**Product**
A standard-size digital brushless hobby servo: a small box whose output shaft turns to the angle it is told, packed with one arm.

**Who needs it, and why**
- A firm that hires out small robots for events, film and courses.
- Joints get jammed, pushed by hand and knocked. Its bench must repair servos between hires.

**Performance**
- At 8.4 V: 6.86 N m (70 kg cm) in stall, 690 degrees a second unloaded.
- 2.26 N m rated, short-time, also with a link on the arm's outer hole.
- 180 degrees of travel from pulses of 500 to 2,500 microseconds.
- At most 1 degree of free play at the output.
- With the power off, the shaft can be turned all round by hand without harm.
- A jammed joint must not burn the servo out.

**Must fit the robots in service**
- Panel 2 mm thick, opening 40.5 x 20.5 mm, entered from above; four 4.5 mm holes on 49.2 x 10 mm.
- Pocket floor 29.5 mm below the panel face.
- Output on the centreline, 10 mm from the body's middle toward the lead end. Shaft end 16.5 mm above the panel face.
- 25-tooth servo spline, 5.9 mm, with an M3 screw.
- 3 mm link holes at 20 and 24 mm from the axis.
- 6 to 9 V over a three-core lead with a standard servo plug, reaching at least 250 mm.

**Limits**
- 110 g with lead and arm.
- -10 to 40 °C, dust and the odd splash; no ingress rating needed.
- Gears changed with hand tools within 20 minutes.

**Business**
- 1,500 a year.
- Works cost of at most 120 euros, with tooling written off over two years.
- The maker is a small-drives firm. It and its regular suppliers do casting, moulding, sheet metal, printing, machining, gear cutting, heat treatment, plating and electronics assembly.

## Design

Heights count from the base, y from the body's middle toward the lead.

**1. What the loads are**
- Stall sets the strength. With the last wheel's working radius of 8.11 mm, 6.86 N m is 6,860 / 8.11 = 846 N along the teeth, or 946 N normal to them.
- A link at 24 mm adds 286 N in stall and 94 N at rated torque, about 8 mm above the upper bearing's middle.
- Heat sets the duty. Rated torque takes about 5 A, so the winding alone makes 5² x 0.48 = 12 W. I expect the case to shed about 6 W. The rated figure is therefore short-time.

**2. Speed and torque leave one narrow ratio**
- The opening allows a 20 mm body. Walls of 1.5 mm leave 17 mm for the motor.
- A 17 x 16 mm motor wound for 5,100 rpm/V gives 1.87 mN m an ampere. At 14.6 A, less 0.5 A of losses, that is 26.4 mN m.
- Speed needs a ratio of at most 8.1 x 5,100 / 115 = 359. Torque, with an assumed train efficiency of 0.73, needs 6,860 / (26.4 x 0.73) = 356.
- I take 51/8 x 47/12 x 49/10 x 32/11 = 355.9.
- Three meshes would need 7.1 each. Even an 8-tooth pinion then needs a 57-tooth wheel, and in the 16.7 mm available its module is 16.7 / 59 = 0.28, finer than our finest hob of 0.3. So there are four meshes: three of module 0.3, and 0.5 for the last.

**3. Fitting the train between two fixed heights**
- The pocket floor and the shaft end fix the height; only 0.6 mm is spare.
- A motor under the output would lift the lower bearing's top from 21.5 to at least 25.0, and would cover the shaft end that the angle sensor needs. The motor therefore stands at the far end, at y = -9.7.
- Two gears share a centre shaft at y = -0.9. The second gear turns above the motor pinion, on a tower that rises from the deck.
- A flat second wheel above a tower just tall enough to clear the pinion would still raise what follows by at least 2.9 mm. I make it hat-shaped instead, so its toothed brim runs round the tower. A window in the tower lets the first wheel reach the motor pinion.

**4. Gears that can be cut, hardened and replaced**
- All gears are 16MnCr5, hobbed and then hardened.
- A hob cannot run out beside a larger wheel. Each of the first three wheels is therefore a separate piece, pressed on its pinion's own teeth, which are turned down there. The teeth carry the torque, not the press fit.
- The second pinion's root is only 2.55 mm, so it is solid and has its own 1.98 mm arbor. The first and third pinions are bored and run on the centre shaft.
- The last two wheels are cut thinner by 0.01 and 0.02 mm for growth in hardening and plating. From 20 to -10 °C the last centres close on the steel gears by only 0.004 mm, against 0.02 mm of play at the teeth. Whether they stay free with the tolerances of centres and runout has to be worked out.

**5. The centre shaft has to be held, not just supported**
- The third gear puts about 1.2 kN on it in stall, over 8.6 mm of a 14.6 mm span. On free ends a 2.48 mm shaft would see about 2,040 MPa. Held firmly at both ends it sees about 1,370 MPa, under the roughly 2,000 at which 100Cr6 at 60 HRC yields.
- It therefore sits size for size in two flanged steel bushes. The flanges are also thrust faces.

**6. Output bearings that a stall still overloads**
- Plain bushes would lose about 0.12 x 473 N x (3 + 2) mm = 0.28 N m in stall, and decision 2 leaves no torque to lose.
- I use ball bearings, 6 x 13 x 3.5 above and 4 x 13 x 5 below, 19.45 mm apart. The teeth put 473 N on each in stall.
- A link pulling in each bearing's worst direction raises this to about 880 N above and 590 N below, against catalogue static ratings of about 440 and 485 N. At rated torque the loads are about 290 and 195 N.
- The third wheel leaves room for a collar of only 6.5 mm under the upper bearing. An 8 mm shim above that wheel gives the inner ring its shoulder.
- Outer rings are pressed and journals slide, so the output gear lifts out by hand.

**7. Sensing without a stop**
- A potentiometer wears, and the usual kind has an end stop that a hand could break. I put a magnet under the output shaft, facing a chip on a small board. It reads the output itself, after all the gear play.
- There are 2.7 mm between board and magnet, for a chip of about 1.7 mm and 1 mm of air.

**8. Case: milled aluminium in three pieces**
- Die casting needs three dies, written off over 3,000 servos, and every seat would still be machined. The cost aim decides for milling 6061-T6 from bar.
- Steel would turn an estimated 37 g of case into 107 g and break the mass limit.
- The middle case holds motor, lower bearing, gear posts, boards and tabs, so the top comes off without touching the electronics.
- Each seam has a locating lip and a 0.5 mm ring squeezed into 0.4 mm. Another ring runs on the output journal.

**9. Current, heat and the lead**
- The main board lies under the motor, whose nine pins are soldered straight into it. That saves connectors in the 14.6 A path but makes a motor change slow. With a bare motor as the spare, the worn one would have to be unsoldered, which would miss the 20 minutes. The spare is therefore a motor with pinion, programmed main board and lead, soldered together in a jig at their spacing in the case, with the relief on the lead.
- A 1.25 mm thermal pad, squeezed to 0.95, takes the MOSFETs' heat to the bottom cover.
- The controller cuts back a lasting stall after about two seconds and when the winding passes 100 °C.
- The lead leaves 3.3 mm above the base through a flush rubber relief, so the servo tips into the opening from above. The relief's inner flange is 8 mm wide behind a 6.4 mm notch and takes a pull.

**Making**
- Covers, middle case and arm: milled, then anodised; the arm's socket is broached.
- Gears: turned, hobbed, hardened; wheel holes, motor pinion bore and output spline broached; first and third pinions' bores, arbor and output journals ground. The output gear is nickel-plated, since its end is exposed.
- Shaft, bushes and magnet holder: turned; the shaft is also hardened and ground.
- Thermal pad die-cut, relief moulded, boards placed and reflowed.
- Bought: motor (built to order), bearings, shim, magnet, O-rings, screws, electronic parts, connectors, and the lead with its plug.

**Assembly and service**
1. Press two bushes and the lower bearing into the middle case.
2. Put in the motor from below, pinion fitted, and screw it down from above.
3. Slide the first gear into the window and push the centre shaft through it.
4. Lower the output gear, then the second gear, then the third, whose wheel overlaps both. Add shim and grease.
5. Fit the top cover with its bushes, bearing and rings.
6. From below: sensor board, main board, soldering with the relief already on the lead, bottom cover.

For a gear change, the arm comes off first; four screws then free the top cover. The first gear also needs the centre shaft drawn. The motor pinion is bonded on and changes only with the motor, as the soldered spare. For that, lift out the third and second gears and undo the motor's two screws from above. Then take off the bottom cover, undo the main board's two screws and draw motor, board and lead out downward together.

**Check against the brief**
- Stall torque: 26.4 mN m x 355.9 x 0.73 = 6.86 N m, with no reserve; to be tested. The upper output bearing goes beyond its static rating even without a link, and with one both can. I estimate the third mesh's flanks 7% over their static limit. Both points stay open: stronger bearings and a wider third wheel must be found before release. The centre shaft's upper bush sits only 2.3 mm deep and would press on its aluminium seat with 6 x 2,050 / (4.5 x 2.3²) = 517 MPa, against a yield point of about 276. If it gives, the shaft's stress rises to about 1,870 MPa, also to be tested; the seat must become deeper or wider. Until then, stall must stay short and rare.
- Rated torque: bearings within static rating, at 290 of 440 N and 195 of 485 N; duration to be tested.
- Speed: 116 rpm, 696 degrees a second, by calculation; to be tested.
- Travel and pulses: to be tested with the firmware.
- Free play: the teeth as cut give about 0.4 degree; I estimate 0.6 with shaft play. To be tested.
- Turning by hand: there is no stop to break; the effort it takes is to be tested.
- Knocks: not shown. The rotor's inertia counts 355.9² times at the output, so the load on the teeth has to be worked out.
- Jam protection: to be tested.
- Opening, holes and output position: met, with 0.25 mm a side in the opening, 4.5 mm holes on 49.2 x 10 mm and the output at y = 10. Tipping in past the lead takes √(40² + 5.7²) = 40.4 mm of the 40.5; to be tested. Depth below the panel face 28.9 mm of the 29.5, shaft end 16.5 mm above it.
- Spline, screw and link holes: met, with 25 teeth on 5.9 mm, M3, and 3 mm holes at 20 and 24 mm.
- Supply and lead: 6 to 9 V, 300 mm lead for the 250 asked; met. That the plug bears the current is not shown. Contacts like the plug's are usually rated about 3 A, but carry 5 A at rated torque and 14.6 A in stall. They are to be tested, and the buyer is to be asked whether a separate supply lead is allowed; the answer isn't in yet.
- Mass: not shown. 88 g is specified against the 110, but a first unit may come nearer 100 g; the pieces have to be added up and the unit is to be weighed.
- Temperature, dust and splashes: to be tested.
- Gear change in 20 minutes: to be tested for every gear. The motor pinion takes longest: 3 screws at the arm, 4 in each cover, 2 at the motor and 2 at the main board make 15. At an estimated 20 seconds each way they take 15 x 2 x 20 = 600 s, or 10 minutes. I estimate 5 more for covers, gears and the soldered spare, and 3 to set the servo's centre anew for the new board: 18 in all. That leaves little reserve, so a timed swap must succeed within the 20 minutes before release. Each worn motor pinion costs a board and a lead too.
- Cost: not costed; quotes for 1,500 a year have to be held against the 120 euros. Milling without dies, one fine hob for three meshes and bought bearings serve it.

design.py (build123d, millimetres) builds the pieces and their assembly, and ends with product, the parts list, where each made piece names the folder of its shop programs. Its other words: bodies: what moves as one, the first standing still; joins: how the copies of a body hold; joints: a tree, each at 0 in the pose drawn; couples: gears, screws, belts and cables; cables: drawn only; order: each copy with the way it comes from, and how far; show: about six seconds of the product at work; beside: lies by the product; yearly: how many are made in a year; spec: the ratings, loads, sizes and flows of such a product; drives: what moves each axis; tools: tool points with their payload. Part 1 of 2:

FILE: design.py
"""Standard-size digital brushless servo: 40 x 20 mm, 356:1 steel gears, 25T spline, 6.9 N m stall at 8.4 V."""
import math
from collections import namedtuple

from build123d import *


# Case. Heights count from the base; the output and the lead are at +y.
WIDTH, LENGTH, CORNER = 20, 40, 1
BOTTOM_SEAM = 8.7  # at the edge of the lowest groove
TOP_SEAM, COVER_TOP, PANEL_TOP = 31.4, 39, 39.9
TOP_CHAMFER, BASE_CHAMFER, PANEL_CHAMFER, SEAM_CHAMFER = 0.5, 0.3, 0.25, 0.1
GROOVES, GROOVE_WIDTH, GROOVE_PITCH, GROOVE_DEPTH, GROOVE_R = 6, 1, 2.4, 0.3, 1.5
TAB_SPAN, TAB_THICK, TAB_R = 54.5, 2.5, 2
MOUNT_X, MOUNT_Y, MOUNT_D, MOUNT_SLOT = 10, 49.2, 4.5, 2.4  # standard servo mounting pattern
PANEL_WIDTH, SPINE_WIDTH, RING_D, NECK_R = 18, 8, 17, 1.2
FINS, FIN_WIDTH, FIN_PITCH, FIN_R, NOTCH_R = 3, 4, 6.5, 0.5, 0.8
RAMP_START, RAMP_LENGTH = -15.6, 3
BOSS_DS, BOSS_STEP = (15.4, 13), 0.8
BOSS_TOP = PANEL_TOP + len(BOSS_DS) * BOSS_STEP
RECESS, RECESS_DEPTH, RECESS_R, SPOT_DEPTH = 4.4, 2.2, 2, 0.2
TOP_SCREWS, BOTTOM_SCREWS = (15.3, 35.3), (15, 35)
COUNTERBORE_D = 4
COUNTERBORE_DEPTH = 2.2
TOP_SCREW_Z = COVER_TOP - RECESS_DEPTH - SPOT_DEPTH

# Threads and screws: diameter, pitch, clearance hole; head diameter and height, key size
Thread = namedtuple("Thread", "d pitch clear")
M1_6, M2, M3 = Thread(1.6, 0.35, 1.8), Thread(2, 0.4, 2.2), Thread(3, 0.5, 3.2)
CASE_HEAD, CLAMP_HEAD, PAN_HEAD, BUTTON_HEAD = (3.8, 2, 1.5), (3, 1.6, 1.5), (3.2, 1.3, 1.6), (5.7, 1.65, 2)
CASE_SCREW_L, INNER_SCREW_L, CLAMP_SCREW_L, ARM_SCREW_L = 10, 4, 6, 5
CASE_HOLE, INNER_HOLE = (5.6, 6.8), (3.6, 4.2)  # tapped and drilled depth of the blind holes in the middle case
LEAD_IN = 0.3  # chamfer on seats and the foot of the output shaft
PRESS, BEARING_PRESS, JOURNAL_PLAY, GLUE_PLAY, STUB_PRESS = 0.02, 0.005, 0.01, 0.02, 0.01  # on the diameter

# Shafts
OUTPUT_Y = 10
LAST_CENTRES, FAST_CENTRES = 10.9, 8.8
CENTRE_Y = OUTPUT_Y - LAST_CENTRES
MOTOR_Y = CENTRE_Y - FAST_CENTRES

# Rooms, lips and seam rings
ROOM_D, ROOM_CENTRES = 17, -2 * MOTOR_Y
GEAR_ROOM_Y = OUTPUT_Y - ROOM_CENTRES / 2
NECK_D, REBATE_D, SPIGOT_PLAY = 18, 18.8, 0.04
SPIGOT_HEIGHT, LIP_HEIGHT, REBATE_DEPTH, REBATE_LEAD = 0.8, 1.45, 1.5, 0.15
RING_CORD = 0.5
RING_OFFSET = (SPIGOT_HEIGHT + REBATE_DEPTH) / 2
DECK_UNDER, DECK_TOP, ROOM_STEP, CEILING = 20, 21.5, 34.5, 36.7
UPPER_ROOM_CENTRES = 2 * (ROOM_CENTRES - OUTPUT_Y)  # shorter, to keep clear of the screw recesses
TOWER_D, TOWER_TOP, TOWER_BORE = 6.4, 29.6, 4  # one reamed bore takes the motor's pilot below and a bush above
WINDOW_D, WINDOW_Z, WINDOW_HEIGHT = 16, 21.6, 1.7
FLOOR, PAD_POCKET = 1, 0.25
POCKET_Y, POCKET_TOP, POCKET_R, WELL_STEP = 1.3, 15.7, 2.2, 0.1
POST_D, POST_X, POST_Y, LEDGE_D = 3.4, 6.2, -0.6, 3.6

# Bearings and shim (bore, outside, width), and the shaft ring's groove
UPPER_BEARING, LOWER_BEARING, SHIM = (6, 13, 3.5), (4, 13, 5), (6.1, 8, 0.1)
UPPER_SEAT_D, LOWER_SEAT_D = UPPER_BEARING[1] - BEARING_PRESS, LOWER_BEARING[1] - BEARING_PRESS  # M7
UPPER_JOURNAL_D, LOWER_JOURNAL_D = UPPER_BEARING[0] - JOURNAL_PLAY, LOWER_BEARING[0] - JOURNAL_PLAY  # g6: the output gear lifts out by hand
LOWER_BEARING_Z, UPPER_BEARING_TOP = DECK_TOP - LOWER_BEARING[2], CEILING + UPPER_BEARING[2]
UPPER_RELIEF_D, UPPER_RELIEF, LOWER_RELIEF_D, SPLINE_HOLE = 11, 0.1, 9.7, 6.2
BEARING_CORNER, BALL, RACE_GAP = 0.15, 0.6, 0.03  # the balls' size as a share of the section
GLAND_D, GLAND_WIDTH, SHAFT_RING_Z = 6.88, 0.6, 40.9

# Bushes and gear shafts
CENTRE_BORE, POST_BORE, SHAFT_PLAY, SHAFT_CHAMFER = 2.5, 2, 0.02, 0.2
FIRST_BORE = 2.52  # wider, since the first wheel closes its pinion's thin wall as it is pressed on
CENTRE_SHAFT_D, ARBOR_D = CENTRE_BORE - SHAFT_PLAY, POST_BORE - SHAFT_PLAY
Bush = namedtuple("Bush", "bore outside length")  # the length under the flange
DECK_BUSH = Bush(CENTRE_SHAFT_D, 4.5, 3.5)  # size for size on the centre shaft, and long enough to clamp it
CENTRE_BUSH, POST_BUSH = DECK_BUSH._replace(length=2.3), Bush(POST_BORE, TOWER_BORE, 2.3)
BUSH_FLANGE, BUSH_RIM, BUSH_CHAMFER, BUSH_ROOM = 0.3, 0.6, 0.2, 0.3  # BUSH_ROOM: from a bush to the floor of its seat
END_PLAY = 0.1  # at each thrust face
CENTRE_SHAFT_Z = DECK_TOP - DECK_BUSH.length - BUSH_ROOM + END_PLAY
CENTRE_SHAFT_L = CEILING + CENTRE_BUSH.length + BUSH_ROOM - END_PLAY - CENTRE_SHAFT_Z
ARBOR_L = BUSH_FLANGE + POST_BUSH.length

# Gears: 51/8 x 47/12 x 49/10 x 32/11 = 355.9, with module 0.3 as the finest hob
Gear = namedtuple("Gear", "module teeth shift outside backlash")
PRESSURE_ANGLE, PINION_SHIFT, MOTOR_PINION_SHIFT, TOPPING = 25, 0.5, 0.35, 0.1  # shifts and the pinions' topping in modules
FAST_BACKLASH, SLOW_BACKLASH, TIP_GAP = 0.02, 0.01, 0.15  # backlash: off the teeth of each gear; TIP_GAP: to the wall of the room
QUENCH_GROWTH, NICKEL_GROWTH = 0.01, 0.01  # more off the teeth of the slow wheels, for what hardening and plating add to their meshes


def involute(angle):
    return math.tan(angle) - angle


def gear_pair(module, pinion_teeth, wheel_teeth, centres, backlash, shift=PINION_SHIFT, growth=0):
    """Pinion and wheel; the wheel's profile shift makes up the centre distance."""
    alpha, both = math.radians(PRESSURE_ANGLE), pinion_teeth + wheel_teeth
    working = math.acos(module * both / 2 * math.cos(alpha) / centres)
    wheel_shift = round(both * (involute(working) - involute(alpha)) / (2 * math.tan(alpha)) - shift, 2)
    pinion_outside = module * (pinion_teeth + 2 + 2 * (shift - TOPPING))
    wheel_outside = min(module * (wheel_teeth + 2 + 2 * wheel_shift), ROOM_D - 2 * TIP_GAP)
    return (Gear(module, pinion_teeth, shift, round(pinion_outside, 2), backlash),
            Gear(module, wheel_teeth, wheel_shift, round(wheel_outside, 2), backlash + growth))


MOTOR_PINION, FIRST_WHEEL = gear_pair(0.3, 8, 51, FAST_CENTRES, FAST_BACKLASH, MOTOR_PINION_SHIFT)
FIRST_PINION, SECOND_WHEEL = gear_pair(0.3, 12, 47, FAST_CENTRES, FAST_BACKLASH)
SECOND_PINION, THIRD_WHEEL = gear_pair(0.3, 10, 49, FAST_CENTRES, SLOW_BACKLASH, growth=QUENCH_GROWTH)
THIRD_PINION, OUTPUT_WHEEL = gear_pair(0.5, 11, 32, LAST_CENTRES, SLOW_BACKLASH, growth=QUENCH_GROWTH + NICKEL_GROWTH)
Stub = namedtuple("Stub", "outside pilot")  # a pinion's teeth, turned down where its wheel sits, and the hole that the wheel is broached from
FIRST_STUB, SECOND_STUB, THIRD_STUB = Stub(4, 3.4), Stub(3.4, 2.8), Stub(6.2, 5.1)
MOTOR_PINION_L, FIRST_PINION_L, FIRST_FACE, SECOND_FACE, THIRD_FACE, OUTPUT_FACE = 2, 3.5, 1, 1.8, 4, 6.4
THIRD_RELIEF = (2.7, 2.2)  # diameter and depth: the centre shaft gives above the third gear as it does below, so the gear stays upright under load
HAT_D, HAT_BORE, CROWN, GEAR_CHAMFER = 8.6, 7, 1.9, 0.1
MOTOR_PINION_Z, BRIM_Z = DECK_TOP, 23.3
FIRST_Z, SECOND_Z, GEAR_TOP = DECK_TOP + BUSH_FLANGE + END_PLAY, TOWER_TOP + BUSH_FLANGE + END_PLAY, CEILING - BUSH_FLANGE - END_PLAY
THIRD_Z = OUTPUT_WHEEL_Z = FIRST_Z + FIRST_PINION_L + END_PLAY
SECOND_PINION_L, THIRD_PINION_L = GEAR_TOP - SECOND_Z, GEAR_TOP - THIRD_Z
HAT_HEIGHT = SECOND_Z + CROWN - BRIM_Z

# Output shaft
SPLINE_TEETH, SPLINE_D, SPLINE_DEPTH = 25, 5.9, 0.3  # 25T servo spline, 90 degree serrations
SPLINE_TOP, SPLINE_L, SPLINE_CHAMFER = 45.4, 3.8, 0.4
SPLINE_THREAD_L, SPLINE_DRILL_L = 5.5, 7
SHAFT_FOOT, LOWER_COLLAR_D, UPPER_COLLAR_D, ROOT_R = 16.3, 5.6, 6.5, 0.5
UNDERCUT_WIDTH, SPLINE_UNDERCUT_D, JOURNAL_UNDERCUT_D = 0.4, 5.2, 3.8  # for the broach and the grinding wheel to run out
UNDERCUTS = [(SPLINE_UNDERCUT_D, SPLINE_TOP - SPLINE_L - UNDERCUT_WIDTH), (JOURNAL_UNDERCUT_D, DECK_TOP - UNDERCUT_WIDTH)]  # and their lower edges
UPPER_COLLAR_TOP, JOURNAL_TOP = CEILING - END_PLAY - SHIM[2], UNDERCUTS[0][1] - GEAR_CHAMFER
MAGNET_D, MAGNET_H, MAGNET_PLAY, HOLDER_D, HOLDER_H, STEM_D, STEM_L, STEM_HOLE_L = 3, 2, 0.1, 3.9, 2.5, 2, 2.5, 3
MAGNET_Z = SHAFT_FOOT - HOLDER_H

# Motor; its own origin is the middle of its front face
MOTOR_D, MOTOR_L, MOTOR_PLAY, PILOT_L = 17, 16, 0.08, 1.3
NOSE_D, NOSE_FLAT, NOSE_L = 16, 5.5, 2.7  # a flat on the front bell clocks the motor, and leaves the deck thick round its bush
MOTOR_SHAFT_D, MOTOR_SCREW_X, MOTOR_THREAD_L = 1.2, 5.2, 3
MOTOR_SHAFT_FLAT = 0.15
CAN_WALL, FRONT_BELL, REAR_BELL, STACK_BORE, ROTOR_D, AIR = 0.4, 3.2, 1, 8.4, 8, 0.4
PHASE_PIN_D, SENSE_PIN_D, PIN_L, PIN_POINT = 0.8, 0.45, 2, 0.15
PHASE_PINS = [(-3.2, -5.7), (0, -6.5), (3.2, -5.7)]
SENSE_PINS = [(1.5 * (k - 2.5), 6.9) for k in range(6)]  # ground, supply, the winding's thermistor and three Hall sensors

# Boards
BOARD_T, MAIN_BOARD_Z, BOARD_GAP, MAIN_BOARD_END, BOARD_R = 1, 2.5, 0.3, 14.5, 1
NEST_GAP = 0.15  # the pocket locates and clocks the sensor board; the motor's phase pins do so for the main board
MAIN_BOARD_TOP = MAIN_BOARD_Z + BOARD_T
PHASE_HOLE, SENSE_HOLE, HEADER_HOLE, LEAD_HOLE = 1, 0.7, 0.8, 1.4
HEADER_Y, HEADER_PINS, HEADER_PITCH, HEADER_PIN, HEADER_BAR, HEADER_OUT, HEADER_TAIL = 3.6, 4, 2, 0.5, 2, 3.6, 1.5
SOCKET_H, SOCKET_DEPTH, HEADER_GAP = 4.3, 4, 0.3  # the gap takes up the tolerances of both boards
SENSOR_BOARD_Z = MAIN_BOARD_TOP + SOCKET_H + HEADER_GAP + HEADER_BAR
LEDGE_Z = SENSOR_BOARD_Z + BOARD_T
FET_SIZE, FET_H, FET_PITCH, HIGH_FET_Y, LOW_FET_Y = 3.3, 0.8, 4.2, MOTOR_Y + 3.6, MOTOR_Y - 1.7  # PowerPAK 1212-8S and SON 3.3 x 3.3
FET_XS = [-FET_PITCH, 0, FET_PITCH]
PAD_SIZE, PAD_R, PAD_PLAY, PAD_Y = (12.4, 9.4, 1.25), 1.6, 0.1, (HIGH_FET_Y + LOW_FET_Y) / 2

# Lead, strain relief and plug
CORE_D = 1.4
LEAD_Z = 3.3  # low, and the relief flush, so that the servo tips into the standard opening of 40.5 x 20.5
LEAD_PAD_Y, LEAD_PAD_PITCH = 12.4, 2.2
NOTCH_WIDTH, NOTCH_Z, NOTCH_FLARE = 6.4, 1.6, 0.6
RELIEF_SQUEEZE = 0.2  # a side: the neck is so much larger than its notch, and the passage half of it smaller than the lead
FLANGE_WIDTH, FLANGE_T = 8, 1
PLUG_SIZE, PLUG_PITCH, PLUG_KEY, PLUG_PIN_HOLE, PLUG_WINDOW, CRIMP_L = (7.9, 14, 2.6), 2.54, 0.6, 0.9, (1.5, 2.5, 0.4), 4  # JR servo plug
PLUG_AT = (-6.5, 50)

# Arm; its own origin is the middle of the hub's underside
HUB_D, ARM_WIDTH, ARM_REACH, ARM_BLEND, ARM_CHAMFER, ARM_HOLES = 14.6, 7.2, 27.4, 3, 0.3, (20, 24)
ARM_RECESS_D, SLIT, SLIT_END_Y, SLIT_END_D = 7.7, 1, 9.8, 2.6
HUB_H, ARM_T, ARM_RECESS, SOCKET_L, SOCKET_PILOT, SPLINE_PLAY = 6, 3, 0.8, 3.5, 5.5, 0.04
CLAMP_Y, CLAMP_Z, CLAMP_SEAT, CLAMP_SEAT_D = 4.9, 2.6, 1.6, 3.3
ARM_AT = (3, 60, 0, 180)

BEYOND = 0.02  # how far the outline of teeth stands beyond their turned blank
UP = (Align.CENTER, Align.CENTER, Align.MIN)
DOWN = (Align.CENTER, Align.CENTER, Align.MAX)


def corners(pitches):
    return [(sx * pitches[0] / 2, sy * pitches[1] / 2) for sx, sy in ((-1, -1), (1, -1), (1, 1), (-1, 1))]


MAIN_BOARD_SCREWS = [(side * POST_X, POST_Y) for side in (-1, 1)]
SENSOR_BOARD_SCREWS = [(side * POST_X, OUTPUT_Y) for side in (-1, 1)]
MOTOR_SCREWS = [(side * MOTOR_SCREW_X, MOTOR_Y) for side in (-1, 1)]
LEAD_PADS = [(k * LEAD_PAD_PITCH, LEAD_PAD_Y) for k in (-1, 0, 1)]  # ground, supply, signal
HEADER_XS = [(k - (HEADER_PINS - 1) / 2) * HEADER_PITCH for k in range(HEADER_PINS)]


def level(z):
    return Plane.XY.offset(z)


# Outlines

def case_outline():
    with BuildSketch() as outline:
        Rectangle(WIDTH, LENGTH)
        chamfer(outline.vertices(), CORNER)
    return outline.sketch


def room_outline(d, y=0, centres=ROOM_CENTRES):
    with BuildSketch() as outline:
        with Locations((0, y)):
            SlotCenterToCenter(centres, d, rotation=90)
    return outline.sketch


def groove_floor_outline():
    with BuildSketch() as outline:
        RectangleRounded(WIDTH - 2 * GROOVE_DEPTH, LENGTH - 2 * GROOVE_DEPTH, GROOVE_R)
    return outline.sketch


def tab_outline():
    with BuildSketch() as outline:
        RectangleRounded(WIDTH, TAB_SPAN, TAB_R)
        with GridLocations(MOUNT_X, MOUNT_Y, 2, 2):
            Circle(MOUNT_D / 2, mode=Mode.SUBTRACT)
        with GridLocations(MOUNT_X, TAB_SPAN, 2, 2):
            Rectangle(MOUNT_SLOT, TAB_SPAN - MOUNT_Y, mode=Mode.SUBTRACT)
    return outline.sketch


def panel_outline():
    """The raised panel: a ring round the output, a spine with three fins a side, and the tongue of the ramp."""
    with BuildSketch() as outline:
        with Locations((0, OUTPUT_Y)):
            Circle(RING_D / 2)
        with Locations(*[(0, -k * FIN_PITCH) for k in range(FINS)]):
            RectangleRounded(PANEL_WIDTH, FIN_WIDTH, FIN_R)
        with Locations((0, RAMP_START - RAMP_LENGTH)):
            Rectangle(SPINE_WIDTH, OUTPUT_Y - RAMP_START + RAMP_LENGTH, align=(Align.CENTER, Align.MIN))
        roots = [v for v in outline.vertices() if abs(abs(v.X) - SPINE_WIDTH / 2) < 0.01 and RAMP_START < v.Y < 0]
        fillet(roots, NOTCH_R)
        neck_y = FIN_WIDTH / 2 + NECK_R
        neck_x = math.sqrt((RING_D / 2 + NECK_R) ** 2 - (OUTPUT_Y - neck_y) ** 2)
        Polygon((0, OUTPUT_Y), (-neck_x, neck_y), (-neck_x, 0), (neck_x, 0), (neck_x, neck_y), align=None)
        with Locations((-neck_x, neck_y), (neck_x, neck_y)):
            Circle(NECK_R, mode=Mode.SUBTRACT)
    return outline.sketch


def recess_outline():
    with BuildSketch() as outline:
        with GridLocations(WIDTH, LENGTH, 2, 2):
            RectangleRounded(2 * RECESS, 2 * RECESS, RECESS_R)
    return outline.sketch


def pocket_outline(inset=0, corner_r=POCKET_R):
    """The electronics pocket beside the motor."""
    with BuildSketch() as outline:
        add(room_outline(ROOM_D - 2 * inset))
        with Locations((0, POCKET_Y + inset)):
            Rectangle(WIDTH, LENGTH, align=(Align.CENTER, Align.MAX), mode=Mode.SUBTRACT)
        if corner_r:
            fillet(outline.vertices().group_by(Axis.Y)[0], corner_r)
    return outline.sketch


def well_outline():
    """The pocket above the sensor board, between its two ledges."""
    with BuildSketch() as outline:
        add(pocket_outline(POCKET_R + WELL_STEP, 0))
        with Locations(*SENSOR_BOARD_SCREWS):
            Circle(LEDGE_D / 2 + POCKET_R, mode=Mode.SUBTRACT)
        offset(amount=POCKET_R)
    return outline.sketch


def nose_outline(play=0):
    """The motor's front bell, with its flat toward the centre shaft."""
    with BuildSketch() as outline:
        Circle((NOSE_D - play) / 2)
        with Locations((0, NOSE_FLAT - play / 2)):
            Rectangle(NOSE_D, NOSE_D, align=(Align.CENTER, Align.MIN), mode=Mode.SUBTRACT)
        fillet(outline.vertices().group_by(Axis.Y)[-1], POCKET_R)
    return outline.sketch


def notch_outline(squeeze=0):
    """The notch for the strain relief; its flared mouth keeps the relief from being pushed in."""
    x, y = NOTCH_WIDTH / 2 + squeeze, LENGTH / 2
    with BuildSketch() as outline:
        Polygon((x, MAIN_BOARD_END), (x, y - NOTCH_FLARE), (x + NOTCH_FLARE, y),
                (-x - NOTCH_FLARE, y), (-x, y - NOTCH_FLARE), (-x, MAIN_BOARD_END), align=None)
    return outline.sketch


def pad_outline(play=0):
    with BuildSketch() as outline:
        RectangleRounded(PAD_SIZE[0] + 2 * play, PAD_SIZE[1] + 2 * play, PAD_R + play)
    return outline.sketch


def root_d(gear):
    return gear.module * (gear.teeth - 2.5 + 2 * gear.shift)


def gear_outline(gear, outside=None, grow=0):
    """Involute teeth, one of them on +x. grow adds to the diameters and to each tooth's thickness."""
    alpha = math.radians(PRESSURE_ANGLE)
    base = gear.module * gear.teeth / 2 * math.cos(alpha)
    root, tip = (root_d(gear) + grow) / 2, ((outside or gear.outside) + grow) / 2
    thickness = gear.module * (math.pi / 2 + 2 * gear.shift * math.tan(alpha)) - gear.backlash + grow

    def half_angle(r):
        return thickness / (gear.module * gear.teeth) + involute(alpha) - involute(math.acos(min(base / r, 1)))

    def polar(r, angle):
        return r * math.cos(angle), r * math.sin(angle)

    foot = max(root, base)  # under the base circle the flank runs straight to the root
    flank, pitch, edges = [foot + (tip - foot) * (k / 5) ** 1.5 for k in range(6)], 2 * math.pi / gear.teeth, []
    for middle in (k * pitch for k in range(gear.teeth)):
        rise = [polar(r, middle - half_angle(r)) for r in flank]
        fall = [polar(r, middle + half_angle(r)) for r in reversed(flank)]
        before, after, onward = (polar(root, middle + a) for a in (-half_angle(root), half_angle(root), pitch - half_angle(root)))
        edges += [Edge.make_spline(rise), Edge.make_three_point_arc(rise[-1], polar(tip, middle), fall[0]), Edge.make_spline(fall),
                  Edge.make_three_point_arc(after, polar(root, middle + pitch / 2), onward)]
        if foot > root:
            edges += [Edge.make_line(before, rise[0]), Edge.make_line(fall[-1], after)]
    return Face(Wire(edges))


def stub_hole_outline(pinion_gear, stub):
    with BuildSketch() as outline:
        add(gear_outline(pinion_gear, stub.outside, -STUB_PRESS))
        Circle(stub.pilot / 2)
    return outline.sketch


def motor_shaft_outline(grow=0):
    """The end of the motor's shaft, with its flat."""
    with BuildSketch() as outline:
        Circle((MOTOR_SHAFT_D + grow) / 2)
        with Locations(((MOTOR_SHAFT_D + grow) / 2 - MOTOR_SHAFT_FLAT, 0)):
            Rectangle(MOTOR_SHAFT_D, MOTOR_SHAFT_D, align=(Align.MIN, Align.CENTER), mode=Mode.SUBTRACT)
    return outline.sketch


def spline_outline(play=0, outside=SPLINE_D):
    """25T servo spline."""
    vee = SPLINE_DEPTH + (outside - SPLINE_D) / 2
    with BuildSketch() as outline:
        Circle((outside + play) / 2)
        with PolarLocations((SPLINE_D + play) / 2 - SPLINE_DEPTH, SPLINE_TEETH):
            Polygon((0, 0), (vee, -vee), (vee, vee), align=None, mode=Mode.SUBTRACT)
    return outline.sketch


def arm_socket_outline():
    with BuildSketch() as outline:
        add(spline_outline(SPLINE_PLAY))
        Circle(SOCKET_PILOT / 2)
    return outline.sketch


def arm_outline():
    with BuildSketch() as outline:
        Circle(HUB_D / 2)
        SlotCenterPoint((0, (ARM_REACH - ARM_WIDTH / 2) / 2), (0, 0), ARM_WIDTH)
        fillet([v for v in outline.vertices() if abs(abs(v.X) - ARM_WIDTH / 2) < 0.01 and v.Y < HUB_D / 2], ARM_BLEND)
    return outline.sketch


# Round features

def turned(profile):
    """A solid of revolution about z, from its half section as (radius, z) points."""
    with BuildPart() as solid:
        with BuildSketch(Plane.XZ):
            Polygon(*profile, align=None)
        revolve(axis=Axis.Z)
    return solid.part


def seat(d, depth, way=-1, lead=LEAD_IN):
    """The room of a flat-bottomed hole with a lead-in; its mouth is at z = 0 and it runs up (1) or down (-1)."""
    return turned([(0, 0), (d / 2 + lead, 0), (d / 2, way * lead), (d / 2, way * depth), (0, way * depth)])


def drilled(d, depth, way=-1):
    """The room of a drilled hole with its 140 degree point."""
    point = d / 2 * math.tan(math.radians(20))
    return turned([(0, 0), (d / 2, 0), (d / 2, way * depth), (0, way * (depth + point))])


def tapped(thread, depth, drill_depth, way=-1):
    """The room of a blind tapped hole."""
    return seat(thread.d, depth, way, thread.pitch / 4) + drilled(thread.d - thread.pitch, drill_depth, way)


def bush_seat(bush, way=-1):
    return seat(bush.outside, bush.length + BUSH_ROOM, way)


def rooms(room, z, places):
    """Copies of a room at height z, one at each (x, y)."""
    return [room.moved(Location((x, y, z))) for x, y in places]


# The case

def make_top_cover():
    with BuildPart() as panel:
        extrude(level(COVER_TOP) * panel_outline(), PANEL_TOP - COVER_TOP, dir=(0, 0, 1))
        chamfer(panel.edges().group_by(Axis.Z)[-1], PANEL_CHAMFER)
        with BuildSketch(Plane.YZ):
            Polygon((RAMP_START, PANEL_TOP), (RAMP_START - RAMP_LENGTH, PANEL_TOP), (RAMP_START - RAMP_LENGTH, COVER_TOP), align=None)
        extrude(amount=WIDTH / 2, both=True, mode=Mode.SUBTRACT)  # the ramp
    with BuildPart() as cover:
        extrude(level(TOP_SEAM) * case_outline(), COVER_TOP - TOP_SEAM)
        chamfer(cover.edges().group_by(Axis.Z)[-1], TOP_CHAMFER)
        chamfer(cover.edges().group_by(Axis.Z)[0], SEAM_CHAMFER)
        add(panel.part)
        for k, d in enumerate(BOSS_DS):
            with Locations((0, OUTPUT_Y, PANEL_TOP + k * BOSS_STEP)):
                Cylinder(d / 2, BOSS_STEP, align=UP)
            chamfer(cover.edges().group_by(Axis.Z)[-1], PANEL_CHAMFER)
        extrude(level(COVER_TOP) * recess_outline(), -RECESS_DEPTH, mode=Mode.SUBTRACT)
        with Locations(*[(x, y, COVER_TOP - RECESS_DEPTH) for x, y in corners(TOP_SCREWS)]):
            CounterBoreHole(M2.clear / 2, COUNTERBORE_D / 2, SPOT_DEPTH)
        # rebate, gear room and seats
        extrude(level(TOP_SEAM) * room_outline(REBATE_D, GEAR_ROOM_Y), REBATE_DEPTH, mode=Mode.SUBTRACT)
        extrude(level(TOP_SEAM) * room_outline(REBATE_D + 2 * REBATE_LEAD, GEAR_ROOM_Y), REBATE_LEAD, taper=45, mode=Mode.SUBTRACT)
        extrude(level(TOP_SEAM) * room_outline(ROOM_D, GEAR_ROOM_Y), ROOM_STEP - TOP_SEAM, mode=Mode.SUBTRACT)
        extrude(level(ROOM_STEP) * room_outline(ROOM_D, 0, UPPER_ROOM_CENTRES), CEILING - ROOM_STEP, mode=Mode.SUBTRACT)
        add(rooms(bush_seat(CENTRE_BUSH, 1), CEILING, [(0, CENTRE_Y)]), mode=Mode.SUBTRACT)
        add(rooms(bush_seat(POST_BUSH, 1), CEILING, [(0, MOTOR_Y)]), mode=Mode.SUBTRACT)
        add(rooms(seat(UPPER_SEAT_D, UPPER_BEARING[2], 1), CEILING, [(0, OUTPUT_Y)]), mode=Mode.SUBTRACT)
        with Locations((0, OUTPUT_Y, CEILING)):
            Cylinder(UPPER_RELIEF_D / 2, UPPER_BEARING[2] + UPPER_RELIEF, align=UP, mode=Mode.SUBTRACT)  # clears the inner ring
            Cylinder(SPLINE_HOLE / 2, BOSS_TOP - CEILING, align=UP, mode=Mode.SUBTRACT)
        with Locations((0, OUTPUT_Y, SHAFT_RING_Z)):
            Cylinder(GLAND_D / 2, GLAND_WIDTH, mode=Mode.SUBTRACT)  # groove of the shaft ring
    return cover.part


def make_middle_case():
    lip_face = BOTTOM_SEAM - LIP_HEIGHT
    with BuildPart() as grooves:
        for k in range(GROOVES):
            with BuildSketch(level(BOTTOM_SEAM + k * GROOVE_PITCH)):
                Rectangle(WIDTH + 1, LENGTH + 1)
                add(groove_floor_outline(), mode=Mode.SUBTRACT)
        extrude(amount=GROOVE_WIDTH)
    with BuildPart() as tower:  # carries the second gear over the motor pinion
        with Locations((0, MOTOR_Y, DECK_TOP)):
            Cylinder(TOWER_D / 2, TOWER_TOP - DECK_TOP, align=UP)
        with Locations((0, CENTRE_Y, WINDOW_Z)):
            Cylinder(WINDOW_D / 2, WINDOW_HEIGHT, align=UP, mode=Mode.SUBTRACT)  # window for the first wheel
    with BuildPart() as case:
        extrude(level(BOTTOM_SEAM) * case_outline(), TOP_SEAM - BOTTOM_SEAM)
        extrude(level(TOP_SEAM - TAB_THICK) * tab_outline(), TAB_THICK)
        add(grooves.part, mode=Mode.SUBTRACT)
        # a lip at each seam: a spigot that locates the cover, and a neck for the ring
        for z, y, way in ((TOP_SEAM, GEAR_ROOM_Y, 1), (BOTTOM_SEAM, 0, -1)):
            extrude(level(z) * room_outline(REBATE_D - SPIGOT_PLAY, y), way * SPIGOT_HEIGHT)
            extrude(level(z) * room_outline(NECK_D, y), way * LIP_HEIGHT)
        # gear deck
        extrude(level(DECK_TOP) * room_outline(ROOM_D, GEAR_ROOM_Y), TOP_SEAM + LIP_HEIGHT - DECK_TOP, mode=Mode.SUBTRACT)
        add(tower.part)
        add(rooms(bush_seat(DECK_BUSH), DECK_TOP, [(0, CENTRE_Y)]), mode=Mode.SUBTRACT)
        add(rooms(seat(TOWER_BORE, TOWER_TOP - DECK_UNDER), TOWER_TOP, [(0, MOTOR_Y)]), mode=Mode.SUBTRACT)
        add(rooms(seat(LOWER_SEAT_D, LOWER_BEARING[2]), DECK_TOP, [(0, OUTPUT_Y)]), mode=Mode.SUBTRACT)
        with Locations((0, OUTPUT_Y, POCKET_TOP)):
            Cylinder(LOWER_RELIEF_D / 2, DECK_TOP - POCKET_TOP, align=UP, mode=Mode.SUBTRACT)
        # motor bore
        add(rooms(seat(MOTOR_D, DECK_UNDER - NOSE_L - lip_face, 1, REBATE_LEAD), lip_face, [(0, MOTOR_Y)]), mode=Mode.SUBTRACT)
        extrude(Location((0, MOTOR_Y, DECK_UNDER)) * nose_outline(), NOSE_L, dir=(0, 0, -1), mode=Mode.SUBTRACT)
        add(rooms(seat(TOWER_BORE, PILOT_L, 1), DECK_UNDER, [(0, MOTOR_Y)]), mode=Mode.SUBTRACT)
        with Locations(*[(x, y, DECK_UNDER) for x, y in MOTOR_SCREWS]):
            Cylinder(M1_6.clear / 2, DECK_TOP - DECK_UNDER, align=UP, mode=Mode.SUBTRACT)
        # electronics pocket, ledges and posts
        extrude(level(lip_face) * pocket_outline(), LEDGE_Z - lip_face, dir=(0, 0, 1), mode=Mode.SUBTRACT)
        extrude(level(LEDGE_Z) * well_outline(), POCKET_TOP - LEDGE_Z, dir=(0, 0, 1), mode=Mode.SUBTRACT)
        with Locations(*[(x, y, MAIN_BOARD_TOP) for x, y in MAIN_BOARD_SCREWS]):
            Cylinder(POST_D / 2, lip_face - MAIN_BOARD_TOP, align=UP)
        add(rooms(tapped(M1_6, *INNER_HOLE, 1), MAIN_BOARD_TOP, MAIN_BOARD_SCREWS), mode=Mode.SUBTRACT)
        add(rooms(tapped(M1_6, *INNER_HOLE, 1), LEDGE_Z, SENSOR_BOARD_SCREWS), mode=Mode.SUBTRACT)
        add(rooms(tapped(M2, *CASE_HOLE, 1), BOTTOM_SEAM, corners(BOTTOM_SCREWS)), mode=Mode.SUBTRACT)
        add(rooms(tapped(M2, *CASE_HOLE), TOP_SEAM, corners(TOP_SCREWS)), mode=Mode.SUBTRACT)
    return case.part


def make_bottom_cover():
    with BuildPart() as cover:
        extrude(case_outline(), BOTTOM_SEAM)
        chamfer(cover.edges().group_by(Axis.Z)[0], BASE_CHAMFER)
        with Locations(*[Location((x, y, 0), (180, 0, 0)) for x, y in corners(BOTTOM_SCREWS)]):
            CounterBoreHole(M2.clear / 2, COUNTERBORE_D / 2, COUNTERBORE_DEPTH)
        # rebate, tray, pad pocket and the notch for the lead
        extrude(level(BOTTOM_SEAM) * room_outline(REBATE_D), -REBATE_DEPTH, mode=Mode.SUBTRACT)
        extrude(level(BOTTOM_SEAM) * room_outline(REBATE_D + 2 * REBATE_LEAD), REBATE_LEAD, dir=(0, 0, -1), taper=45, mode=Mode.SUBTRACT)
        extrude(level(FLOOR) * room_outline(ROOM_D), BOTTOM_SEAM - FLOOR, mode=Mode.SUBTRACT)
        extrude(Location((0, PAD_Y, FLOOR)) * pad_outline(PAD_PLAY), -PAD_POCKET, mode=Mode.SUBTRACT)
        extrude(level(NOTCH_Z) * notch_outline(), BOTTOM_SEAM - NOTCH_Z, dir=(0, 0, 1), mode=Mode.SUBTRACT)
    return cover.part


def make_seam_ring():
    """An O-ring of 29 x 0.5 as it lies, stretched round a lip"""
    ring_r = (NECK_D + REBATE_D) / 4
    with BuildPart() as ring:
        with BuildSketch(Plane.XZ):
            with Locations((ring_r, 0)):
                Circle(RING_CORD / 2)
        sweep(path=room_outline(2 * ring_r).wire())
    return ring.part


def make_shaft_ring():
    """Drawn free; its groove squeezes it by a ninth"""
    with BuildPart() as ring:
        Torus((UPPER_BEARING[0] + RING_CORD) / 2, RING_CORD / 2)
    return ring.part


# The gear train

def pinion(gear, length, stub, stub_l):
    """The teeth of its lower end are turned down, and a wheel is pressed on them up to the step."""
    r, stub_r, c = gear.outside / 2, stub.outside / 2, GEAR_CHAMFER
    blank = turned([(0, 0), (stub_r - c, 0), (stub_r, c), (stub_r, stub_l), (r, stub_l), (r, length - c), (r - c, length), (0, length)])
    with BuildPart() as part:
        extrude(gear_outline(gear, gear.outside + BEYOND), length, dir=(0, 0, 1))
        add(blank, mode=Mode.INTERSECT)
    return part.part


def make_motor_pinion():
    with BuildPart() as part:
        Cylinder(MOTOR_PINION.outside / 2, MOTOR_PINION_L, align=UP)
        chamfer(part.edges().filter_by(GeomType.CIRCLE), GEAR_CHAMFER)
        extrude(gear_outline(MOTOR_PINION, MOTOR_PINION.outside + BEYOND), MOTOR_PINION_L, mode=Mode.INTERSECT)
        extrude(motor_shaft_outline(GLUE_PLAY), MOTOR_PINION_L, dir=(0, 0, 1), mode=Mode.SUBTRACT)
    return part.part


def make_first_pinion():
    with BuildPart() as part:
        add(pinion(FIRST_PINION, FIRST_PINION_L, FIRST_STUB, FIRST_FACE))
        add(seat(FIRST_BORE, FIRST_PINION_L, 1, GEAR_CHAMFER), mode=Mode.SUBTRACT)
    return part.part


def make_second_pinion():
    """Solid, and cut on its own arbor."""
    with BuildPart() as part:
        with Locations((0, 0, -ARBOR_L)):
            Cylinder(ARBOR_D / 2, SECOND_PINION_L + 2 * ARBOR_L, align=UP)
        chamfer(part.edges().filter_by(GeomType.CIRCLE), SHAFT_CHAMFER)
        add(pinion(SECOND_PINION, SECOND_PINION_L, SECOND_STUB, CROWN))
    return part.part


def make_third_pinion():
    with BuildPart() as part:
        add(pinion(THIRD_PINION, THIRD_PINION_L, THIRD_STUB, THIRD_FACE))
        add([seat(CENTRE_BORE, THIRD_PINION_L, 1, GEAR_CHAMFER), drilled(*THIRD_RELIEF, 1)], mode=Mode.SUBTRACT)
    return part.part


def make_first_wheel():
    with BuildPart() as wheel:
        extrude(gear_outline(FIRST_WHEEL), FIRST_FACE)
        extrude(stub_hole_outline(FIRST_PINION, FIRST_STUB), FIRST_FACE, dir=(0, 0, 1), mode=Mode.SUBTRACT)
    return wheel.part


def make_second_wheel():
    """Hat-shaped: the toothed brim runs round the tower, the crown lies over it."""
    with BuildPart() as wheel:
        extrude(gear_outline(SECOND_WHEEL), SECOND_FACE)
        Cylinder(HAT_D / 2, HAT_HEIGHT, align=UP)
        chamfer(wheel.edges().group_by(Axis.Z)[-1], LEAD_IN)
        Cylinder(HAT_BORE / 2, HAT_HEIGHT - CROWN, align=UP, mode=Mode.SUBTRACT)
        extrude(stub_hole_outline(SECOND_PINION, SECOND_STUB), HAT_HEIGHT, dir=(0, 0, 1), mode=Mode.SUBTRACT)
    return wheel.part


def make_third_wheel():
    with BuildPart() as wheel:
        extrude(gear_outline(THIRD_WHEEL), THIRD_FACE)
        extrude(stub_hole_outline(THIRD_PINION, THIRD_STUB), THIRD_FACE, dir=(0, 0, 1), mode=Mode.SUBTRACT)
    return wheel.part


def output_profile(stock=0):
    """Half section of the output gear's blank from foot to spline, as (radius, height); stock is left on the journals."""
    lower, upper, wheel = LOWER_JOURNAL_D / 2 + stock, UPPER_JOURNAL_D / 2 + stock, OUTPUT_WHEEL.outside / 2
    wheel_top = OUTPUT_WHEEL_Z + OUTPUT_FACE
    return [(lower - LEAD_IN, SHAFT_FOOT), (lower, SHAFT_FOOT + LEAD_IN),
            (lower, DECK_TOP), (LOWER_COLLAR_D / 2, DECK_TOP), (LOWER_COLLAR_D / 2, OUTPUT_WHEEL_Z),
            (wheel - 2 * GEAR_CHAMFER, OUTPUT_WHEEL_Z), (wheel, OUTPUT_WHEEL_Z + 2 * GEAR_CHAMFER),
            (wheel, wheel_top - 2 * GEAR_CHAMFER), (wheel - 2 * GEAR_CHAMFER, wheel_top),
            (UPPER_COLLAR_D / 2, wheel_top), (UPPER_COLLAR_D / 2, UPPER_COLLAR_TOP), (upper, UPPER_COLLAR_TOP),
            (upper, JOURNAL_TOP), (SPLINE_D / 2, JOURNAL_TOP + GEAR_CHAMFER),
            (SPLINE_D / 2, SPLINE_TOP - SPLINE_CHAMFER), (SPLINE_D / 2 - SPLINE_CHAMFER, SPLINE_TOP)]


def make_output_gear():
    """Shaft, last wheel and spline in one piece; heights as in the case."""
    with BuildPart() as gaps:
        with BuildSketch(level(OUTPUT_WHEEL_Z)):
            Circle(OUTPUT_WHEEL.outside / 2 + 1)
            add(gear_outline(OUTPUT_WHEEL, OUTPUT_WHEEL.outside + BEYOND), mode=Mode.SUBTRACT)
        extrude(amount=OUTPUT_FACE)
        with BuildSketch(level(SPLINE_TOP - SPLINE_L)):
            Circle(SPLINE_D)
            add(spline_outline(outside=SPLINE_D + BEYOND), mode=Mode.SUBTRACT)
        extrude(amount=SPLINE_L)
        for d, z in UNDERCUTS:
            with BuildSketch(level(z)):
                Circle(d)
                Circle(d / 2, mode=Mode.SUBTRACT)
            extrude(amount=UNDERCUT_WIDTH)
    with BuildPart() as shaft:
        add(turned([(0, SHAFT_FOOT), *output_profile(), (0, SPLINE_TOP)]))
        on_wheel = shaft.edges().filter_by(GeomType.CIRCLE).filter_by_position(Axis.Z, OUTPUT_WHEEL_Z - END_PLAY, OUTPUT_WHEEL_Z + OUTPUT_FACE + END_PLAY)
        fillet([e for e in on_wheel if e.radius < UPPER_COLLAR_D], ROOT_R)
        add(gaps.part, mode=Mode.SUBTRACT)
        add(rooms(tapped(M3, SPLINE_THREAD_L, SPLINE_DRILL_L), SPLINE_TOP, [(0, 0)]), mode=Mode.SUBTRACT)
        add(rooms(seat(STEM_D, LEAD_IN, 1, SHAFT_CHAMFER) + drilled(STEM_D, STEM_HOLE_L, 1), SHAFT_FOOT, [(0, 0)]), mode=Mode.SUBTRACT)
    return shaft.part


def make_centre_shaft():
    with BuildPart() as shaft:
        Cylinder(CENTRE_SHAFT_D / 2, CENTRE_SHAFT_L, align=UP)
        chamfer(shaft.edges().filter_by(GeomType.CIRCLE), SHAFT_CHAMFER)
    return shaft.part


def shaft_bush(bush):
    """It is pressed in up to its flange, at z = 0, which is also the thrust face of a gear."""
    with BuildPart() as part:
        Cylinder((bush.outside + PRESS) / 2, bush.length, align=DOWN)
        chamfer(part.edges().group_by(Axis.Z)[0], BUSH_CHAMFER)
        Cylinder(bush.outside / 2 + BUSH_RIM, BUSH_FLANGE, align=UP)
        add(rooms(seat(bush.bore, BUSH_FLANGE + bush.length, lead=GEAR_CHAMFER), BUSH_FLANGE, [(0, 0)]), mode=Mode.SUBTRACT)
    return part.part


def make_deck_bush():
    return shaft_bush(DECK_BUSH)


def make_centre_bush():
    return shaft_bush(CENTRE_BUSH)


def make_post_bush():
    return shaft_bush(POST_BUSH)


def make_magnet_holder():
    """Keeps the magnet away from the steel shaft, and passes through the lower bearing with it."""
    with BuildPart() as holder:
        Cylinder(HOLDER_D / 2, HOLDER_H, align=UP)
        Cylinder((STEM_D - GLUE_PLAY) / 2, HOLDER_H + STEM_L, align=UP)
        rims = holder.edges().filter_by(GeomType.CIRCLE).group_by(Axis.Z)
        chamfer(rims[0] + rims[-1], GEAR_CHAMFER)
        add(seat(MAGNET_D + MAGNET_PLAY, MAGNET_H, 1, GEAR_CHAMFER), mode=Mode.SUBTRACT)
    return holder.part


# Boards, thermal pad and strain relief

def main_board_outline():
    with BuildSketch() as outline:
        add(room_outline(ROOM_D - 2 * BOARD_GAP))
        with Locations((0, MAIN_BOARD_END)):
            Rectangle(WIDTH, LENGTH, align=(Align.CENTER, Align.MIN), mode=Mode.SUBTRACT)
        fillet(outline.vertices().group_by(Axis.Y)[-1], BOARD_R)
    return outline.sketch


def make_main_board():
    with BuildPart() as board:
        extrude(main_board_outline(), BOARD_T, dir=(0, 0, 1))
        with Locations(*MAIN_BOARD_SCREWS):
            Hole(M1_6.clear / 2)
        with Locations(*[(x, MOTOR_Y + y) for x, y in PHASE_PINS]):
            Hole(PHASE_HOLE / 2)
        with Locations(*[(x, MOTOR_Y + y) for x, y in SENSE_PINS]):
            Hole(SENSE_HOLE / 2)
        with Locations(*LEAD_PADS):
            Hole(LEAD_HOLE / 2)
        with Locations(*[(x, HEADER_Y) for x in HEADER_XS]):
            Hole(HEADER_HOLE / 2)
    return board.part


def make_sensor_board():
    with BuildPart() as board:
        extrude(pocket_outline(NEST_GAP), BOARD_T, dir=(0, 0, 1))
        with Locations(*SENSOR_BOARD_SCREWS):
            Hole(M1_6.clear / 2)
        with Locations(*[(x, HEADER_Y) for x in HEADER_XS]):
            Hole(HEADER_HOLE / 2)
    return board.part


def make_thermal_pad():
    """Drawn free; the MOSFETs squeeze it by a quarter"""
    with BuildPart() as pad:
        extrude(pad_outline(), PAD_SIZE[2])
    return pad.part


def lead_passage(end_y):
    """The room of the flat lead, from the board's edge outward."""
    with BuildPart() as passage:
        with BuildSketch(Plane.XZ.offset(-MAIN_BOARD_END)):
            with Locations((0, LEAD_Z)):
                SlotOverall(3 * CORE_D - RELIEF_SQUEEZE, CORE_D - RELIEF_SQUEEZE)
        extrude(amount=MAIN_BOARD_END - end_y)
    return passage.part


def make_strain_relief():
    """Drawn free, at its place in the case. The notch squeezes its neck onto the lead, and the seam ring lies on its step."""
    step_z, end_y = BOTTOM_SEAM - REBATE_DEPTH, LENGTH / 2
    with BuildPart() as relief:
        for z, top, inner_d in ((NOTCH_Z - RELIEF_SQUEEZE, step_z, ROOM_D), (step_z, BOTTOM_SEAM + RELIEF_SQUEEZE, REBATE_D)):  # neck
            with BuildSketch(level(z)):
                add(notch_outline(RELIEF_SQUEEZE))
                add(room_outline(inner_d), mode=Mode.SUBTRACT)
            extrude(amount=top - z)
        with BuildSketch(level(FLOOR)):  # the flange takes a pull on the lead
            add(room_outline(ROOM_D))
            add(room_outline(ROOM_D - 2 * FLANGE_T), mode=Mode.SUBTRACT)
            with Locations((0, end_y)):
                Rectangle(FLANGE_WIDTH, end_y - MAIN_BOARD_END, align=(Align.CENTER, Align.MAX), mode=Mode.INTERSECT)
        extrude(amount=step_z - FLOOR)
        add(lead_passage(end_y), mode=Mode.SUBTRACT)
    return relief.part


# The arm

def make_arm():
    with BuildPart() as arm:
        extrude(level(HUB_H - ARM_T) * arm_outline(), ARM_T, dir=(0, 0, 1))
        chamfer(arm.edges().group_by(Axis.Z)[-1], ARM_CHAMFER)
        Cylinder(HUB_D / 2, HUB_H - ARM_T, align=UP)
        extrude(arm_socket_outline(), SOCKET_L, dir=(0, 0, 1), mode=Mode.SUBTRACT)
        add(seat(SOCKET_PILOT, SOCKET_L, 1, SPLINE_CHAMFER), mode=Mode.SUBTRACT)  # lead-in
        with Locations((0, 0, HUB_H)):
            CounterBoreHole(M3.clear / 2, ARM_RECESS_D / 2, ARM_RECESS)
        with Locations(*[(0, y) for y in ARM_HOLES]):
            Hole(M3.d / 2)
        with Locations((0, SLIT_END_Y)):
            Hole(SLIT_END_D / 2)
            Box(SLIT, SLIT_END_Y + HUB_D, HUB_H, align=(Align.CENTER, Align.MAX, Align.MIN), mode=Mode.SUBTRACT)
        with Locations(*[Location((0, side * CLAMP_Y, CLAMP_Z), (0, 90, 0)) for side in (-1, 1)]):  # clamp screws
            Cylinder(M1_6.d / 2, HUB_D, mode=Mode.SUBTRACT)
            Cylinder(M1_6.clear / 2, HUB_D / 2, align=UP, mode=Mode.SUBTRACT)
            with Locations((0, 0, CLAMP_SEAT)):
                Cylinder(CLAMP_SEAT_D / 2, HUB_D / 2, align=UP, mode=Mode.SUBTRACT)
    return arm.part


# Bought parts

def make_motor_can():
    """Can, end bells and the nine pins"""
    r, nose_l = (MOTOR_D - MOTOR_PLAY) / 2, NOSE_L + END_PLAY
    with BuildPart() as can:
        extrude(nose_outline(MOTOR_PLAY), nose_l, dir=(0, 0, -1))
        chamfer(can.edges().group_by(Axis.Z)[-1], LEAD_IN)
        with Locations((0, 0, -nose_l)):
            Cylinder(r, MOTOR_L - nose_l, align=DOWN)
        Cylinder((TOWER_BORE - JOURNAL_PLAY) / 2, PILOT_L, align=UP)
        rims = can.edges().filter_by(GeomType.CIRCLE).group_by(Axis.Z)
        chamfer(rims[0] + rims[-1], LEAD_IN)
        with Locations((0, 0, -FRONT_BELL)):
            Cylinder(r - CAN_WALL, MOTOR_L - FRONT_BELL - REAR_BELL, align=DOWN, mode=Mode.SUBTRACT)
        Hole((MOTOR_SHAFT_D + SHAFT_PLAY) / 2)
        with Locations(*[(x, 0) for x, _ in MOTOR_SCREWS]):
            Cylinder(M1_6.d / 2, MOTOR_THREAD_L, align=DOWN, mode=Mode.SUBTRACT)
        for pins, d in ((PHASE_PINS, PHASE_PIN_D), (SENSE_PINS, SENSE_PIN_D)):
            with Locations(*[(x, y, -MOTOR_L) for x, y in pins]):
                Cylinder(d / 2, PIN_L, align=DOWN)
        chamfer(can.edges().group_by(Axis.Z)[0], PIN_POINT)
    return can.part


def make_motor_stator():
    """The wound stack"""
    with BuildPart() as stator:
        with Locations((0, 0, -FRONT_BELL)):
            Cylinder((MOTOR_D - MOTOR_PLAY) / 2 - CAN_WALL, MOTOR_L - FRONT_BELL - REAR_BELL - AIR, align=DOWN)
        Hole(STACK_BORE / 2)
    return stator.part


def make_motor_rotor():
    """Magnet and shaft"""
    with BuildPart() as rotor:
        with Locations((0, 0, -MOTOR_L)):
            Cylinder(MOTOR_SHAFT_D / 2, MOTOR_L + MOTOR_PINION_Z - DECK_UNDER, align=UP)
        extrude(level(MOTOR_PINION_Z - DECK_UNDER) * motor_shaft_outline(), MOTOR_PINION_L, dir=(0, 0, 1))
        with Locations((0, 0, -FRONT_BELL - END_PLAY)):
            Cylinder(ROTOR_D / 2, MOTOR_L - FRONT_BELL - REAR_BELL - 2 * END_PLAY, align=DOWN)
    return rotor.part

def bearing_ring(bearing, outer):
    """The outer ring with its row of balls as one body, or the inner ring with its race"""
    bore, outside, width = bearing
    section = (outside - bore) / 2
    with BuildPart() as ring:
        Cylinder(outside / 2 if outer else bore / 2 + section / 4, width, align=UP)
        Hole(outside / 2 - section / 4 if outer else bore / 2)
        chamfer(ring.edges().filter_by(GeomType.CIRCLE), BEARING_CORNER)
        with Locations((0, 0, width / 2)):
            Torus((bore + section) / 2, BALL * section / 2 + (0 if outer else RACE_GAP), mode=Mode.ADD if outer else Mode.SUBTRACT)
    return ring.part


def make_upper_bearing_outer():
    return bearing_ring(UPPER_BEARING, True)


def make_upper_bearing_inner():
    return bearing_ring(UPPER_BEARING, False)


def make_lower_bearing_outer():
    return bearing_ring(LOWER_BEARING, True)


def make_lower_bearing_inner():
    return bearing_ring(LOWER_BEARING, False)


def make_shim():
    """Gives the upper bearing's inner ring its full shoulder, which the third wheel leaves no room for on the shaft"""
    bore, outside, thickness = SHIM
    with BuildPart() as shim:
        Cylinder(outside / 2, thickness, align=UP)
        Hole(bore / 2)
    return shim.part


def make_magnet():
    with BuildPart() as magnet:
        Cylinder(MAGNET_D / 2, MAGNET_H, align=UP)
        chamfer(magnet.edges().filter_by(GeomType.CIRCLE), GEAR_CHAMFER)
    return magnet.part


def make_mosfet():
    with BuildPart() as mosfet:
        Box(FET_SIZE, FET_SIZE, FET_H, align=DOWN)
    return mosfet.part


def make_header():
    """Hangs under the sensor board; z = 0 is the board's underside."""
    with BuildPart() as header:
        Box(HEADER_PINS * HEADER_PITCH, HEADER_PITCH, HEADER_BAR, align=DOWN)
        with Locations(*[(x, 0, HEADER_TAIL) for x in HEADER_XS]):
            Box(HEADER_PIN, HEADER_PIN, HEADER_TAIL + HEADER_BAR + HEADER_OUT, align=DOWN)
        chamfer(header.edges().group_by(Axis.Z)[0], PIN_POINT)
    return header.part


def make_socket():
    with BuildPart() as socket:
        Box(HEADER_PINS * HEADER_PITCH, HEADER_PITCH, SOCKET_H, align=UP)
        with Locations(*[(x, 0) for x in HEADER_XS]):
            Box(HEADER_PIN, HEADER_PIN, HEADER_TAIL, align=DOWN)
            with Locations((0, 0, SOCKET_H)):
                Box(HEADER_PIN, HEADER_PIN, SOCKET_DEPTH, align=DOWN, mode=Mode.SUBTRACT)
        mouths = socket.faces().sort_by(Axis.Z)[-1].inner_wires()
        chamfer([edge for mouth in mouths for edge in mouth.edges()], LEAD_IN)
    return socket.part


def make_plug():
    """The cores enter at y = 0; the two chamfers are its key."""
    width, length, height = PLUG_SIZE
    with BuildPart() as plug:
        Box(width, length, height, align=(Align.CENTER, Align.MAX, Align.MIN))
        chamfer(plug.edges().filter_by(Axis.Y).group_by(Axis.Z)[0], PLUG_KEY)
        with GridLocations(PLUG_PITCH, 0, 3, 1):
            with Locations((0, 0, height / 2)):
                Box(CORE_D + LEAD_IN, 2 * CRIMP_L, CORE_D + LEAD_IN, mode=Mode.SUBTRACT)
            with Locations((0, -length, height / 2)):
                Box(PLUG_PIN_HOLE, length, PLUG_PIN_HOLE, mode=Mode.SUBTRACT)
            with Locations((0, CRIMP_L - length, height)):
                Box(*PLUG_WINDOW, align=DOWN, mode=Mode.SUBTRACT)
    return plug.part


def screw_shank(thread, length):
    c = 0.6 * thread.pitch
    return turned([(0, 0), (thread.d / 2, 0), (thread.d / 2, c - length), (thread.d / 2 - c, -length), (0, -length)])


def cap_screw(thread, head, length):
    d, height, key = head
    with BuildPart() as screw:
        Cylinder(d / 2, height, align=UP)
        fillet(screw.edges().group_by(Axis.Z)[-1], LEAD_IN)
        add(screw_shank(thread, length))
        with BuildSketch(level(height)):
            RegularPolygon(key / 2, 6, major_radius=False)
        extrude(amount=-0.55 * height, mode=Mode.SUBTRACT)
    return screw.part


def make_case_screw():
    return cap_screw(M2, CASE_HEAD, CASE_SCREW_L)


def make_clamp_screw():
    return cap_screw(M1_6, CLAMP_HEAD, CLAMP_SCREW_L)


def make_inner_screw():
    d, height, cross = PAN_HEAD
    with BuildPart() as screw:
        Cylinder(d / 2, height, align=UP)
        fillet(screw.edges().group_by(Axis.Z)[-1], 0.55 * height)
        add(screw_shank(M1_6, INNER_SCREW_L))
        with Locations(Location((0, 0, height)), Location((0, 0, height), (0, 0, 90))):
            Box(cross, cross / 4, 0.6 * height, align=DOWN, mode=Mode.SUBTRACT)
    return screw.part


def make_arm_screw():
    d, height, key = BUTTON_HEAD
    with BuildPart() as screw:
        with BuildSketch(Plane.XZ):
            with BuildLine():
                rim = Polyline((0.6 * key, height), (0, height), (0, 0), (d / 2, 0), (d / 2, 0.15 * height))
                RadiusArc(rim @ 1, rim @ 0, -0.55 * d)
            make_face()
        revolve(axis=Axis.Z)
        add(screw_shank(M3, ARM_SCREW_L))
        with BuildSketch(level(height)):
            RegularPolygon(key / 2, 6, major_radius=False)
        extrude(amount=-0.6 * height, mode=Mode.SUBTRACT)
    return screw.part


# How the gears stand, so that each tooth faces a gap

def pinion_turn(pinion_gear, wheel_gear, wheel_turn, toward):
    """toward: the direction from the wheel to its pinion."""
    return (toward + 180 + 180 / pinion_gear.teeth - (wheel_turn - toward) * wheel_gear.teeth / pinion_gear.teeth) % (360 / pinion_gear.teeth)


THIRD_TURN = pinion_turn(THIRD_PINION, OUTPUT_WHEEL, 0, -90)
SECOND_TURN = pinion_turn(SECOND_PINION, THIRD_WHEEL, THIRD_TURN, -90)
FIRST_TURN = pinion_turn(FIRST_PINION, SECOND_WHEEL, SECOND_TURN, 90)
ROTOR_TURN = pinion_turn(MOTOR_PINION, FIRST_WHEEL, FIRST_TURN, -90)


def at(x, y, z, turn=0, flip=False):
    return Location((x, y, z), (0, 0, turn)) * Location((0, 0, 0), (180 * flip, 0, 0))


if __name__ == "__main__":
    case_screw, inner_screw, clamp_screw = make_case_screw(), make_inner_screw(), make_clamp_screw()
    post_bush, seam_ring, mosfet = make_post_bush(), make_seam_ring(), make_mosfet()
    assembly = Compound(children=[
        at(0, 0, 0) * make_middle_case(),  # Middle case-1
        at(0, 0, 0) * make_top_cover(),  # Top cover-1
        at(0, 0, 0) * make_bottom_cover(),  # Bottom cover-1
        at(0, GEAR_ROOM_Y, TOP_SEAM + RING_OFFSET) * seam_ring,  # Seam ring-1
        at(0, 0, BOTTOM_SEAM - RING_OFFSET) * seam_ring,  # Seam ring-2
        *[at(x, y, TOP_SCREW_Z) * case_screw for x, y in corners(TOP_SCREWS)],  # Case screw
        *[at(x, y, COUNTERBORE_DEPTH, flip=True) * case_screw for x, y in corners(BOTTOM_SCREWS)],  # Case screw
        at(0, MOTOR_Y, DECK_UNDER) * make_motor_can(),  # Motor can-1
        at(0, MOTOR_Y, DECK_UNDER) * make_motor_stator(),  # Motor stator-1
        at(0, MOTOR_Y, DECK_UNDER, ROTOR_TURN) * make_motor_rotor(),  # Motor rotor-1
        *[at(x, y, DECK_TOP) * inner_screw for x, y in MOTOR_SCREWS],  # Inner screw
        at(0, MOTOR_Y, MOTOR_PINION_Z, ROTOR_TURN) * make_motor_pinion(),  # Motor pinion-1
        at(0, CENTRE_Y, FIRST_Z, FIRST_TURN) * make_first_wheel(),  # First wheel-1
        at(0, CENTRE_Y, FIRST_Z, FIRST_TURN) * make_first_pinion(),  # First pinion-1
        at(0, MOTOR_Y, BRIM_Z, SECOND_TURN) * make_second_wheel(),  # Second wheel-1
        at(0, MOTOR_Y, SECOND_Z, SECOND_TURN) * make_second_pinion(),  # Second pinion-1
        at(0, CENTRE_Y, GEAR_TOP - THIRD_FACE, THIRD_TURN) * make_third_wheel(),  # Third wheel-1
        at(0, CENTRE_Y, GEAR_TOP, THIRD_TURN, flip=True) * make_third_pinion(),  # Third pinion-1
        at(0, OUTPUT_Y, 0) * make_output_gear(),  # Output gear-1
        at(0, OUTPUT_Y, UPPER_COLLAR_TOP) * make_shim(),  # Shim-1
        at(0, CENTRE_Y, CENTRE_SHAFT_Z) * make_centre_shaft(),  # Centre shaft-1
        at(0, CENTRE_Y, DECK_TOP) * make_deck_bush(),  # Deck bush-1
        at(0, CENTRE_Y, CEILING, flip=True) * make_centre_bush(),  # Centre bush-1
        at(0, MOTOR_Y, TOWER_TOP) * post_bush,  # Post bush-1
        at(0, MOTOR_Y, CEILING, flip=True) * post_bush,  # Post bush-2
        at(0, OUTPUT_Y, SHAFT_RING_Z) * make_shaft_ring(),  # Shaft ring-1
